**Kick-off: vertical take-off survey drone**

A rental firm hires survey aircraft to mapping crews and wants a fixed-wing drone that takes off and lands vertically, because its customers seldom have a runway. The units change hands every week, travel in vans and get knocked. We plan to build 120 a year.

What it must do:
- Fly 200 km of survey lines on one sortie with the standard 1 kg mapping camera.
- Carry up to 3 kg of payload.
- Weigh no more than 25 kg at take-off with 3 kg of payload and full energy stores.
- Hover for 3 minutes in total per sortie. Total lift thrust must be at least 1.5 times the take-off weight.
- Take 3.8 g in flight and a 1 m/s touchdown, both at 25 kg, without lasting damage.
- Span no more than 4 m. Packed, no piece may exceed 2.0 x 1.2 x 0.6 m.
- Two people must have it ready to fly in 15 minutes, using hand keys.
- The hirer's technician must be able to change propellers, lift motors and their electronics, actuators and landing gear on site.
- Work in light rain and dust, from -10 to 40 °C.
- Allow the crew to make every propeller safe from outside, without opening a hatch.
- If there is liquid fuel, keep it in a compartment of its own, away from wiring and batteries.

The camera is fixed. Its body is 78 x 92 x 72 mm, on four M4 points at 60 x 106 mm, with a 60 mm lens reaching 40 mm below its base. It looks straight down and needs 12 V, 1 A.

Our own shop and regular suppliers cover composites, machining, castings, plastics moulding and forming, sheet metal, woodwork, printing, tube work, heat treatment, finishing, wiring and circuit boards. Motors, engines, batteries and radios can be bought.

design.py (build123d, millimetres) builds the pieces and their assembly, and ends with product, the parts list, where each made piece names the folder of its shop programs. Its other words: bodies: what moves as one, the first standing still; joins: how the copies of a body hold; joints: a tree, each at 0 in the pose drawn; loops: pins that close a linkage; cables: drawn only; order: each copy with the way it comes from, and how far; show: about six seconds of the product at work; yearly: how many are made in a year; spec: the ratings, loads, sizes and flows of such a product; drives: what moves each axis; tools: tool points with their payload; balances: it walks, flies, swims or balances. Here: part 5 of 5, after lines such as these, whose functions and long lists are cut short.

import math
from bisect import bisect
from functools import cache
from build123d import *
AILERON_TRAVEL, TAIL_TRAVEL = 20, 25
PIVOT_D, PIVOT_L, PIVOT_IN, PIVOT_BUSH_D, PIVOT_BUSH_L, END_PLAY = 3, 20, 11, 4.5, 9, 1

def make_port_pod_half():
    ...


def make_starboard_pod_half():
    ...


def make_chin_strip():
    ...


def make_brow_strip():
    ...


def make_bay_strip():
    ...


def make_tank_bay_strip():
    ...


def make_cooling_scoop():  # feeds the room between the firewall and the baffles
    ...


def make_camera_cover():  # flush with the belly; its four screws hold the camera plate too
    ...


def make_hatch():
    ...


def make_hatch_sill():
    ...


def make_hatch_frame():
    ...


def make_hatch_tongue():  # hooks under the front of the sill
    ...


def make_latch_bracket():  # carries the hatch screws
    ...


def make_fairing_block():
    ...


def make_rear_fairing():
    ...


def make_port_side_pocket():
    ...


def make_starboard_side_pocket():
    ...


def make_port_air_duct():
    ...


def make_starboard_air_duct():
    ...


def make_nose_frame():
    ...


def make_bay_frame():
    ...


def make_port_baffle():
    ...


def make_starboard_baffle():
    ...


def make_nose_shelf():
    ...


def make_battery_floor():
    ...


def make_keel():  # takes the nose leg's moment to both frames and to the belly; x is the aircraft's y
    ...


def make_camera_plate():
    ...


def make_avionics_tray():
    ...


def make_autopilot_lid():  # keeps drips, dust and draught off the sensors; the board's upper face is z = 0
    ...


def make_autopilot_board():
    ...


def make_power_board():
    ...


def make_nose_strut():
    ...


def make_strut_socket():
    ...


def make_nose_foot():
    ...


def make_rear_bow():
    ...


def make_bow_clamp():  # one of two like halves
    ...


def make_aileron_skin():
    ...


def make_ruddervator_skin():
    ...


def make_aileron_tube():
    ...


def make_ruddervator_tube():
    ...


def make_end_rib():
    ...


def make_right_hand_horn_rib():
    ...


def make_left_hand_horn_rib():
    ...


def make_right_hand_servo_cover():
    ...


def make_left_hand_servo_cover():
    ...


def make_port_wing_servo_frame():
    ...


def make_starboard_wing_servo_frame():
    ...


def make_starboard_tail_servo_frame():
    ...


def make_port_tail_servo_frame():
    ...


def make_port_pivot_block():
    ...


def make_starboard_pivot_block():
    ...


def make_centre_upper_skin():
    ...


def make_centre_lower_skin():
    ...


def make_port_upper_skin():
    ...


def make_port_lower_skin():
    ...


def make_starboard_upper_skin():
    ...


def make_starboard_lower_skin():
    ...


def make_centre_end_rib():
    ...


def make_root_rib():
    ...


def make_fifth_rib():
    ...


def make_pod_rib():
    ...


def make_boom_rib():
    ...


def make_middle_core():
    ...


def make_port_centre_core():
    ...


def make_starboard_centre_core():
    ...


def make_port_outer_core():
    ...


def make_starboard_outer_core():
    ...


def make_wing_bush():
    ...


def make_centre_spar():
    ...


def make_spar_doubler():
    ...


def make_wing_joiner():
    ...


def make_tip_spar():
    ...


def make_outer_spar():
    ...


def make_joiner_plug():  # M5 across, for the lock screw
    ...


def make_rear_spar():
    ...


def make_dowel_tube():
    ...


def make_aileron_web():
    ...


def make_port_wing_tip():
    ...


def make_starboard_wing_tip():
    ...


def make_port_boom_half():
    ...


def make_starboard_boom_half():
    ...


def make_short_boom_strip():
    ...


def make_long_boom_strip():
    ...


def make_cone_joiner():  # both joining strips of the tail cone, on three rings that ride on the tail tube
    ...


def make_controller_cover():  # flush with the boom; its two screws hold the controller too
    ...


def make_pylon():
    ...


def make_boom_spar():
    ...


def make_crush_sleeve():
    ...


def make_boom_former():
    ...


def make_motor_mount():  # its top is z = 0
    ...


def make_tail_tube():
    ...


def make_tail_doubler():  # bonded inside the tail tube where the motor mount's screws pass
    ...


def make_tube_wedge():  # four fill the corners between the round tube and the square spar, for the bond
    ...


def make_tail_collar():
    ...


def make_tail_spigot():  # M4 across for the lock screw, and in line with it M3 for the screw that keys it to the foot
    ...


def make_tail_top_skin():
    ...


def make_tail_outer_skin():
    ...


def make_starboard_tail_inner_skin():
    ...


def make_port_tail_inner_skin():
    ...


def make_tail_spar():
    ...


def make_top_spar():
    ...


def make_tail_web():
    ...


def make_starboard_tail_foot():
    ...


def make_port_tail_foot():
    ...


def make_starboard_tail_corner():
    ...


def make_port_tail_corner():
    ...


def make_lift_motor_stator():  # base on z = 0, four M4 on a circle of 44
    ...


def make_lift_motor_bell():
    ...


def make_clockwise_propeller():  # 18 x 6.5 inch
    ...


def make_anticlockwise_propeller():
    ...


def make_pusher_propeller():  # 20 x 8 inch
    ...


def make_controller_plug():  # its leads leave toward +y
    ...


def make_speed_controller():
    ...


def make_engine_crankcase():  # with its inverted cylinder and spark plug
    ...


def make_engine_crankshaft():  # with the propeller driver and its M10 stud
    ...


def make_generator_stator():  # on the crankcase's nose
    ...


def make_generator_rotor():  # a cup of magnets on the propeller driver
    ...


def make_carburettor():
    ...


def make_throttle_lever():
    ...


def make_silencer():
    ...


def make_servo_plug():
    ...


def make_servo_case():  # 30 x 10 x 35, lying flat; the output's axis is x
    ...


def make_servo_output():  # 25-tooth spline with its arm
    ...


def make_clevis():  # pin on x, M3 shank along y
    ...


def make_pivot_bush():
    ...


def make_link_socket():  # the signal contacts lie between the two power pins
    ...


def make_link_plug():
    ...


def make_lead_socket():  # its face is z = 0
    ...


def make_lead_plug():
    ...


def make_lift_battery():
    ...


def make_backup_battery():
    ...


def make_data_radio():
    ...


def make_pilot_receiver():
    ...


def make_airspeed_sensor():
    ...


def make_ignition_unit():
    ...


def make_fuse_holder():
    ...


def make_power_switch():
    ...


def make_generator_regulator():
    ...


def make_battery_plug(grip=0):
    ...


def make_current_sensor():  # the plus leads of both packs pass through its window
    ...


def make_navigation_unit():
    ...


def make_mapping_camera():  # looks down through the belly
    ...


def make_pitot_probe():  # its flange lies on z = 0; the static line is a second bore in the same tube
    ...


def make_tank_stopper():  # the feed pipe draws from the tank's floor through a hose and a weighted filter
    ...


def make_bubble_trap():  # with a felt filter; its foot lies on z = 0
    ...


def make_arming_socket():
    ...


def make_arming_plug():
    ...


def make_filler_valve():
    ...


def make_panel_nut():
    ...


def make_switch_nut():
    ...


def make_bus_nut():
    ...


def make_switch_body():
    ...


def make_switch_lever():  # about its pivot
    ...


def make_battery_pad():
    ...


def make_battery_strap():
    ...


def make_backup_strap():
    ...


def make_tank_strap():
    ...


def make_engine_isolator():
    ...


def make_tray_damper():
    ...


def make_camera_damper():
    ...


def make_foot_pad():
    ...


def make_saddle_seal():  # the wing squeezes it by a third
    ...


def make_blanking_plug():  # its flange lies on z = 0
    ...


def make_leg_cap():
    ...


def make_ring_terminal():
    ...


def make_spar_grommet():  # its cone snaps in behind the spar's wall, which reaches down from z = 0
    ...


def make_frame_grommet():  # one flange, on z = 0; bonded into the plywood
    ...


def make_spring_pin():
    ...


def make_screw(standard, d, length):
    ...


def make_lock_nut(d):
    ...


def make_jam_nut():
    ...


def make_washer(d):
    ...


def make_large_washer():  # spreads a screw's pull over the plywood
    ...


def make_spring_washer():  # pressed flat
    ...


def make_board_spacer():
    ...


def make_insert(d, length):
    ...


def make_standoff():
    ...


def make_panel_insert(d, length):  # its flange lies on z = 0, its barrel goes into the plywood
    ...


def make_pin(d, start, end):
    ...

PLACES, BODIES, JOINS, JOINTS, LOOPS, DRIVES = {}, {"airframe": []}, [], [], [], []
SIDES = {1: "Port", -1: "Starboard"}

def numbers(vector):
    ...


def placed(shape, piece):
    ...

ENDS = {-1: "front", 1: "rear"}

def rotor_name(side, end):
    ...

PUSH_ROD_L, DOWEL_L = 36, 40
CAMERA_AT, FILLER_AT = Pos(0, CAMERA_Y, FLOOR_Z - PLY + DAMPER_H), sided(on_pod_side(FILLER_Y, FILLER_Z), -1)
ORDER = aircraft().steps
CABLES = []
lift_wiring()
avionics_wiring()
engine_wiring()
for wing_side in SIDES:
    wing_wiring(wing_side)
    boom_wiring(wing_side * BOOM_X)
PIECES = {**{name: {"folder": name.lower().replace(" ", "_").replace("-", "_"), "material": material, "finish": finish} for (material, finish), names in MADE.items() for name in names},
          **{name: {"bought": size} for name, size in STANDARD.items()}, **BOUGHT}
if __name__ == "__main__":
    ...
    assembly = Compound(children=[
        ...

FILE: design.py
        *placed(make_bay_frame(), "Bay frame"),  # Bay frame
        *placed(make_battery_floor(), "Battery floor"),  # Battery floor
        *placed(make_strut_socket(), "Strut socket"),  # Strut socket
        *placed(make_nose_strut(), "Nose strut"),  # Nose strut
        *placed(make_keel(), "Keel"),  # Keel
        *placed(make_nose_foot(), "Nose foot"),  # Nose foot
        *placed(make_nose_frame(), "Nose frame"),  # Nose frame
        *placed(make_nose_shelf(), "Nose shelf"),  # Nose shelf
        *placed(make_hatch_sill(), "Hatch sill"),  # Hatch sill
        *placed(make_right_hand_servo_cover(), "Right-hand servo cover"),  # Right-hand servo cover
        *placed(make_port_baffle(), "Port baffle"),  # Port baffle
        *placed(make_starboard_baffle(), "Starboard baffle"),  # Starboard baffle
        *placed(make_port_pod_half(), "Port pod half"),  # Port pod half
        *placed(make_port_air_duct(), "Port air duct"),  # Port air duct
        *placed(make_port_side_pocket(), "Port side pocket"),  # Port side pocket
        *placed(make_chin_strip(), "Chin strip"),  # Chin strip
        *placed(make_brow_strip(), "Brow strip"),  # Brow strip
        *placed(make_bay_strip(), "Bay strip"),  # Bay strip
        *placed(make_tank_bay_strip(), "Tank bay strip"),  # Tank bay strip
        *placed(make_starboard_pod_half(), "Starboard pod half"),  # Starboard pod half
        *placed(make_starboard_air_duct(), "Starboard air duct"),  # Starboard air duct
        *placed(make_starboard_side_pocket(), "Starboard side pocket"),  # Starboard side pocket
        *placed(make_cooling_scoop(), "Cooling scoop"),  # Cooling scoop
        *placed(make_latch_bracket(), "Latch bracket"),  # Latch bracket
        *placed(make_fairing_block(), "Fairing block"),  # Fairing block
        *placed(make_rear_bow(), "Rear bow"),  # Rear bow
        *placed(make_bow_clamp(), "Bow clamp"),  # Bow clamp
        *placed(make_avionics_tray(), "Avionics tray"),  # Avionics tray
        *placed(make_autopilot_board(), "Autopilot board"),  # Autopilot board
        *placed(make_autopilot_lid(), "Autopilot lid"),  # Autopilot lid
        *placed(make_power_board(), "Power board"),  # Power board
        *placed(make_camera_plate(), "Camera plate"),  # Camera plate
        *placed(make_camera_cover(), "Camera cover"),  # Camera cover
        *placed(make_centre_spar(), "Centre spar"),  # Centre spar
        *placed(make_spar_doubler(), "Spar doubler"),  # Spar doubler
        *placed(make_pod_rib(), "Pod rib"),  # Pod rib
        *placed(make_wing_bush(), "Wing bush"),  # Wing bush
        *placed(make_boom_rib(), "Boom rib"),  # Boom rib
        *placed(make_centre_end_rib(), "Centre end rib"),  # Centre end rib
        *placed(make_rear_spar(), "Rear spar"),  # Rear spar
        *placed(make_middle_core(), "Middle core"),  # Middle core
        *placed(make_port_centre_core(), "Port centre core"),  # Port centre core
        *placed(make_starboard_centre_core(), "Starboard centre core"),  # Starboard centre core
        *placed(make_centre_lower_skin(), "Centre lower skin"),  # Centre lower skin
        *placed(make_centre_upper_skin(), "Centre upper skin"),  # Centre upper skin
        *placed(make_boom_spar(), "Boom spar"),  # Boom spar
        *placed(make_boom_former(), "Boom former"),  # Boom former
        *placed(make_tail_tube(), "Tail tube"),  # Tail tube
        *placed(make_tail_doubler(), "Tail doubler"),  # Tail doubler
        *placed(make_tube_wedge(), "Tube wedge"),  # Tube wedge
        *placed(make_cone_joiner(), "Cone joiner"),  # Cone joiner
        *placed(make_tail_collar(), "Tail collar"),  # Tail collar
        *placed(make_crush_sleeve(), "Crush sleeve"),  # Crush sleeve
        *placed(make_motor_mount(), "Motor mount"),  # Motor mount
        *placed(make_port_boom_half(), "Port boom half"),  # Port boom half
        *placed(make_long_boom_strip(), "Long boom strip"),  # Long boom strip
        *placed(make_short_boom_strip(), "Short boom strip"),  # Short boom strip
        *placed(make_starboard_boom_half(), "Starboard boom half"),  # Starboard boom half
        *placed(make_pylon(), "Pylon"),  # Pylon
        *placed(make_controller_cover(), "Controller cover"),  # Controller cover
        *placed(make_wing_joiner(), "Wing joiner"),  # Wing joiner
        *placed(make_joiner_plug(), "Joiner plug"),  # Joiner plug
        *placed(make_root_rib(), "Root rib"),  # Root rib
        *placed(make_dowel_tube(), "Dowel tube"),  # Dowel tube
        *placed(make_tip_spar(), "Tip spar"),  # Tip spar
        *placed(make_outer_spar(), "Outer spar"),  # Outer spar
        *placed(make_fifth_rib(), "Fifth rib"),  # Fifth rib
        *placed(make_port_outer_core(), "Port outer core"),  # Port outer core
        *placed(make_port_lower_skin(), "Port lower skin"),  # Port lower skin
        *placed(make_aileron_web(), "Aileron web"),  # Aileron web
        *placed(make_port_wing_servo_frame(), "Port wing servo frame"),  # Port wing servo frame
        *placed(make_port_pivot_block(), "Port pivot block"),  # Port pivot block
        *placed(make_port_upper_skin(), "Port upper skin"),  # Port upper skin
        *placed(make_aileron_tube(), "Aileron tube"),  # Aileron tube
        *placed(make_right_hand_horn_rib(), "Right-hand horn rib"),  # Right-hand horn rib
        *placed(make_end_rib(), "End rib"),  # End rib
        *placed(make_aileron_skin(), "Aileron skin"),  # Aileron skin
        *placed(make_port_wing_tip(), "Port wing tip"),  # Port wing tip
        *placed(make_starboard_outer_core(), "Starboard outer core"),  # Starboard outer core
        *placed(make_starboard_lower_skin(), "Starboard lower skin"),  # Starboard lower skin
        *placed(make_starboard_wing_servo_frame(), "Starboard wing servo frame"),  # Starboard wing servo frame
        *placed(make_starboard_pivot_block(), "Starboard pivot block"),  # Starboard pivot block
        *placed(make_starboard_upper_skin(), "Starboard upper skin"),  # Starboard upper skin
        *placed(make_left_hand_horn_rib(), "Left-hand horn rib"),  # Left-hand horn rib
        *placed(make_starboard_wing_tip(), "Starboard wing tip"),  # Starboard wing tip
        *placed(make_left_hand_servo_cover(), "Left-hand servo cover"),  # Left-hand servo cover
        *placed(make_top_spar(), "Top spar"),  # Top spar
        *placed(make_port_tail_corner(), "Port tail corner"),  # Port tail corner
        *placed(make_tail_spar(), "Tail spar"),  # Tail spar
        *placed(make_ruddervator_tube(), "Ruddervator tube"),  # Ruddervator tube
        *placed(make_ruddervator_skin(), "Ruddervator skin"),  # Ruddervator skin
        *placed(make_port_tail_foot(), "Port tail foot"),  # Port tail foot
        *placed(make_tail_spigot(), "Tail spigot"),  # Tail spigot
        *placed(make_port_tail_inner_skin(), "Port tail inner skin"),  # Port tail inner skin
        *placed(make_port_tail_servo_frame(), "Port tail servo frame"),  # Port tail servo frame
        *placed(make_tail_web(), "Tail web"),  # Tail web
        *placed(make_tail_outer_skin(), "Tail outer skin"),  # Tail outer skin
        *placed(make_starboard_tail_corner(), "Starboard tail corner"),  # Starboard tail corner
        *placed(make_starboard_tail_foot(), "Starboard tail foot"),  # Starboard tail foot
        *placed(make_starboard_tail_inner_skin(), "Starboard tail inner skin"),  # Starboard tail inner skin
        *placed(make_starboard_tail_servo_frame(), "Starboard tail servo frame"),  # Starboard tail servo frame
        *placed(make_tail_top_skin(), "Tail top skin"),  # Tail top skin
        *placed(make_rear_fairing(), "Rear fairing"),  # Rear fairing
        *placed(make_hatch(), "Hatch"),  # Hatch
        *placed(make_hatch_frame(), "Hatch frame"),  # Hatch frame
        *placed(make_hatch_tongue(), "Hatch tongue"),  # Hatch tongue
        *placed(make_panel_insert(5, 5), "Panel insert M5"),  # Panel insert M5
        *placed(make_frame_grommet(), "Frame grommet"),  # Frame grommet
        *placed(make_tank_stopper(), "Tank stopper"),  # Tank stopper
        *placed(make_tank_strap(), "Tank strap"),  # Tank strap
        *placed(make_large_washer(), "Large washer"),  # Large washer
        *placed(make_link_socket(), "Link socket"),  # Link socket
        *placed(make_ignition_unit(), "Ignition unit"),  # Ignition unit
        *placed(make_generator_regulator(), "Generator regulator"),  # Generator regulator
        *placed(make_power_switch(), "Power switch"),  # Power switch
        *placed(make_panel_insert(4, 3.5), "Panel insert M4"),  # Panel insert M4
        *placed(make_ring_terminal(), "Ring terminal"),  # Ring terminal
        *placed(make_spring_washer(), "Spring washer M6"),  # Spring washer M6
        *placed(make_pitot_probe(), "Pitot probe"),  # Pitot probe
        *placed(make_navigation_unit(), "Navigation unit"),  # Navigation unit
        *placed(make_airspeed_sensor(), "Airspeed sensor"),  # Airspeed sensor
        *placed(make_foot_pad(), "Foot pad"),  # Foot pad
        *placed(make_servo_case(), "Servo case"),  # Servo case
        *placed(make_servo_output(), "Servo output"),  # Servo output
        *placed(make_servo_plug(), "Servo plug"),  # Servo plug
        *placed(make_bubble_trap(), "Bubble trap"),  # Bubble trap
        *placed(make_engine_isolator(), "Engine isolator"),  # Engine isolator
        *placed(make_engine_crankcase(), "Engine crankcase"),  # Engine crankcase
        *placed(make_engine_crankshaft(), "Engine crankshaft"),  # Engine crankshaft
        *placed(make_carburettor(), "Carburettor"),  # Carburettor
        *placed(make_throttle_lever(), "Throttle lever"),  # Throttle lever
        *placed(make_generator_stator(), "Generator stator"),  # Generator stator
        *placed(make_generator_rotor(), "Generator rotor"),  # Generator rotor
        *placed(make_silencer(), "Silencer"),  # Silencer
        *placed(make_clevis(), "Clevis"),  # Clevis
        *placed(make_arming_socket(), "Arming socket"),  # Arming socket
        *placed(make_panel_nut(), "Panel nut"),  # Panel nut
        *placed(make_switch_body(), "Switch body"),  # Switch body
        *placed(make_switch_lever(), "Switch lever"),  # Switch lever
        *placed(make_switch_nut(), "Switch nut"),  # Switch nut
        *placed(make_filler_valve(), "Filler valve"),  # Filler valve
        *placed(make_blanking_plug(), "Blanking plug"),  # Blanking plug
        *placed(make_saddle_seal(), "Saddle seal"),  # Saddle seal
        *placed(make_spring_pin(), "Spring pin"),  # Spring pin
        *placed(make_leg_cap(), "Leg cap"),  # Leg cap
        *placed(make_mapping_camera(), "Mapping camera"),  # Mapping camera
        *placed(make_data_radio(), "Data radio"),  # Data radio
        *placed(make_pilot_receiver(), "Pilot receiver"),  # Pilot receiver
        *placed(make_current_sensor(), "Current sensor"),  # Current sensor
        *placed(make_fuse_holder(), "Fuse holder"),  # Fuse holder
        *placed(make_board_spacer(), "Board spacer"),  # Board spacer
        *placed(make_tray_damper(), "Tray damper"),  # Tray damper
        *placed(make_camera_damper(), "Camera damper"),  # Camera damper
        *placed(make_link_plug(), "Link plug"),  # Link plug
        *placed(make_lead_socket(), "Lead socket"),  # Lead socket
        *placed(make_spar_grommet(), "Spar grommet"),  # Spar grommet
        *placed(make_lift_motor_stator(), "Lift motor stator"),  # Lift motor stator
        *placed(make_lift_motor_bell(), "Lift motor bell"),  # Lift motor bell
        *placed(make_speed_controller(), "Speed controller"),  # Speed controller
        *placed(make_controller_plug(), "Phase plug"),  # Phase plug
        *placed(make_controller_plug(), "Supply plug"),  # Supply plug
        *placed(make_lead_plug(), "Lead plug"),  # Lead plug
        *placed(make_pivot_bush(), "Pivot bush"),  # Pivot bush
        *placed(make_backup_battery(), "Backup battery"),  # Backup battery
        *placed(make_backup_strap(), "Backup strap"),  # Backup strap
        *placed(make_battery_pad(), "Battery pad"),  # Battery pad
        *placed(make_lift_battery(), "Lift battery"),  # Lift battery
        *placed(make_battery_strap(), "Battery strap"),  # Battery strap
        *placed(make_battery_plug(), "Battery plug"),  # Battery plug
        *placed(make_clockwise_propeller(), "Clockwise propeller"),  # Clockwise propeller
        *placed(make_anticlockwise_propeller(), "Anticlockwise propeller"),  # Anticlockwise propeller
        *placed(make_pusher_propeller(), "Pusher propeller"),  # Pusher propeller
        *placed(make_arming_plug(), "Arming plug"),  # Arming plug
        *placed(make_screw("ISO4762", 5, 16), "Cap screw M5x16"),  # Cap screw M5x16
        *placed(make_screw("TAPPING", 2.9, 9.5), "Tapping screw 2.9"),  # Tapping screw 2.9
        *placed(make_screw("TAPPING", 2.9, 13), "Tapping screw 2.9x13"),  # Tapping screw 2.9x13
        *placed(make_bus_nut(), "Nut M6"),  # Nut M6
        *placed(make_screw("ISO7380", 6, 16), "Button screw M6x16"),  # Button screw M6x16
        *placed(make_screw("ISO10642", 4, 16), "Countersunk screw M4x16"),  # Countersunk screw M4x16
        *placed(make_washer(4), "Washer M4"),  # Washer M4
        *placed(make_screw("ISO4762", 4, 45), "Cap screw M4x45"),  # Cap screw M4x45
        *placed(make_lock_nut(4), "Lock nut M4"),  # Lock nut M4
        *placed(make_screw("TAPPING", 2.2, 6.5), "Tapping screw 2.2"),  # Tapping screw 2.2
        *placed(make_pin(3, -PUSH_ROD_L, 0), "Threaded rod"),  # Threaded rod
        *placed(make_jam_nut(), "Jam nut"),  # Jam nut
        *placed(make_screw("ISO4762", 2, 6), "Cap screw M2x6"),  # Cap screw M2x6
        *placed(make_insert(4, 6), "Heat-set insert M4"),  # Heat-set insert M4
        *placed(make_screw("ISO4762", 5, 35), "Cap screw M5x35"),  # Cap screw M5x35
        *placed(make_screw("ISO4762", 4, 10), "Cap screw M4x10"),  # Cap screw M4x10
        *placed(make_standoff(), "Standoff"),  # Standoff
        *placed(make_screw("ISO7380", 3, 6), "Button screw M3x6"),  # Button screw M3x6
        *placed(make_screw("ISO7380", 3, 8), "Button screw M3x8"),  # Button screw M3x8
        *placed(make_screw("ISO4762", 5, 30), "Cap screw M5x30"),  # Cap screw M5x30
        *placed(make_screw("ISO7380", 4, 30), "Button screw M4x30"),  # Button screw M4x30
        *placed(make_screw("ISO7380", 5, 35), "Button screw M5x35"),  # Button screw M5x35
        *placed(make_pin(8, 0, DOWEL_L), "Wing dowel"),  # Wing dowel
        *placed(make_pin(PIVOT_D, 0, PIVOT_L), "Pivot pin"),  # Pivot pin
        *placed(make_screw("ISO7380", 5, 20), "Button screw M5x20"),  # Button screw M5x20
        *placed(make_screw("ISO7380", 4, 8), "Button screw M4x8"),  # Button screw M4x8
        *placed(make_screw("ISO7380", 4, 12), "Button screw M4x12"),  # Button screw M4x12
        *placed(make_washer(8), "Washer M8"),  # Washer M8
        *placed(make_lock_nut(8), "Lock nut M8"),  # Lock nut M8
        *placed(make_washer(10), "Washer M10"),  # Washer M10
        *placed(make_lock_nut(10), "Lock nut M10"),  # Lock nut M10
    ])

ROTORS = [rotor_name(side, end) for side in SIDES for end in ENDS]


def controls(roll, pitch, yaw):
    """Settings of the four surfaces in degrees, from roll, pitch and yaw, each from -1 to 1."""
    return {"port aileron": roll * AILERON_TRAVEL, "starboard aileron": -roll * AILERON_TRAVEL, "port ruddervator": (pitch + yaw) * TAIL_TRAVEL, "starboard ruddervator": (pitch - yaw) * TAIL_TRAVEL}


product = {
    "name": "Twin-boom lift-plus-cruise VTOL drone",
    "yearly": 120,
    "pieces": PIECES,
    "bodies": BODIES,
    "joins": JOINS,
    "joints": JOINTS,
    "loops": LOOPS,
    "drives": DRIVES,
    "tools": [{"on": "Mapping camera-1", "at": numbers(CAMERA_AT.position), "payload_kg": 3}],
    "balances": True,
    "cables": CABLES,
    "order": ORDER,
    "show": [
        {"move": controls(1, 1, 0), "seconds": 0.6},
        {"move": controls(-1, -1, 0), "seconds": 0.8},
        {"move": {**controls(0, 0, 0), "throttle": -30}, "seconds": 0.5},
        {"move": {**dict.fromkeys(ROTORS, 1440), "pusher": 360}, "seconds": 1.8, "steady": True},
        {"move": {**dict.fromkeys(ROTORS, 2160), "pusher": 1440, "throttle": 35}, "seconds": 1.4, "steady": True},
        {"move": {**controls(0.6, 0, 0.6), "pusher": 2520}, "seconds": 1.2, "steady": True},
    ],
    "spec": {
        "size": [3500, 1980, 715],
        "grams": 21600,
        "volts": 44.4,
        "hot": {"Silencer-1": 230},
        "loads": [{"on": "Motor mount-1", "newtons": 105, "way": [0, 0, 1]},  # full thrust; the other three bear the same
                  {"on": "Nose foot-1", "newtons": 650, "way": [0, 0, 1]}],  # a hard landing
    },
}
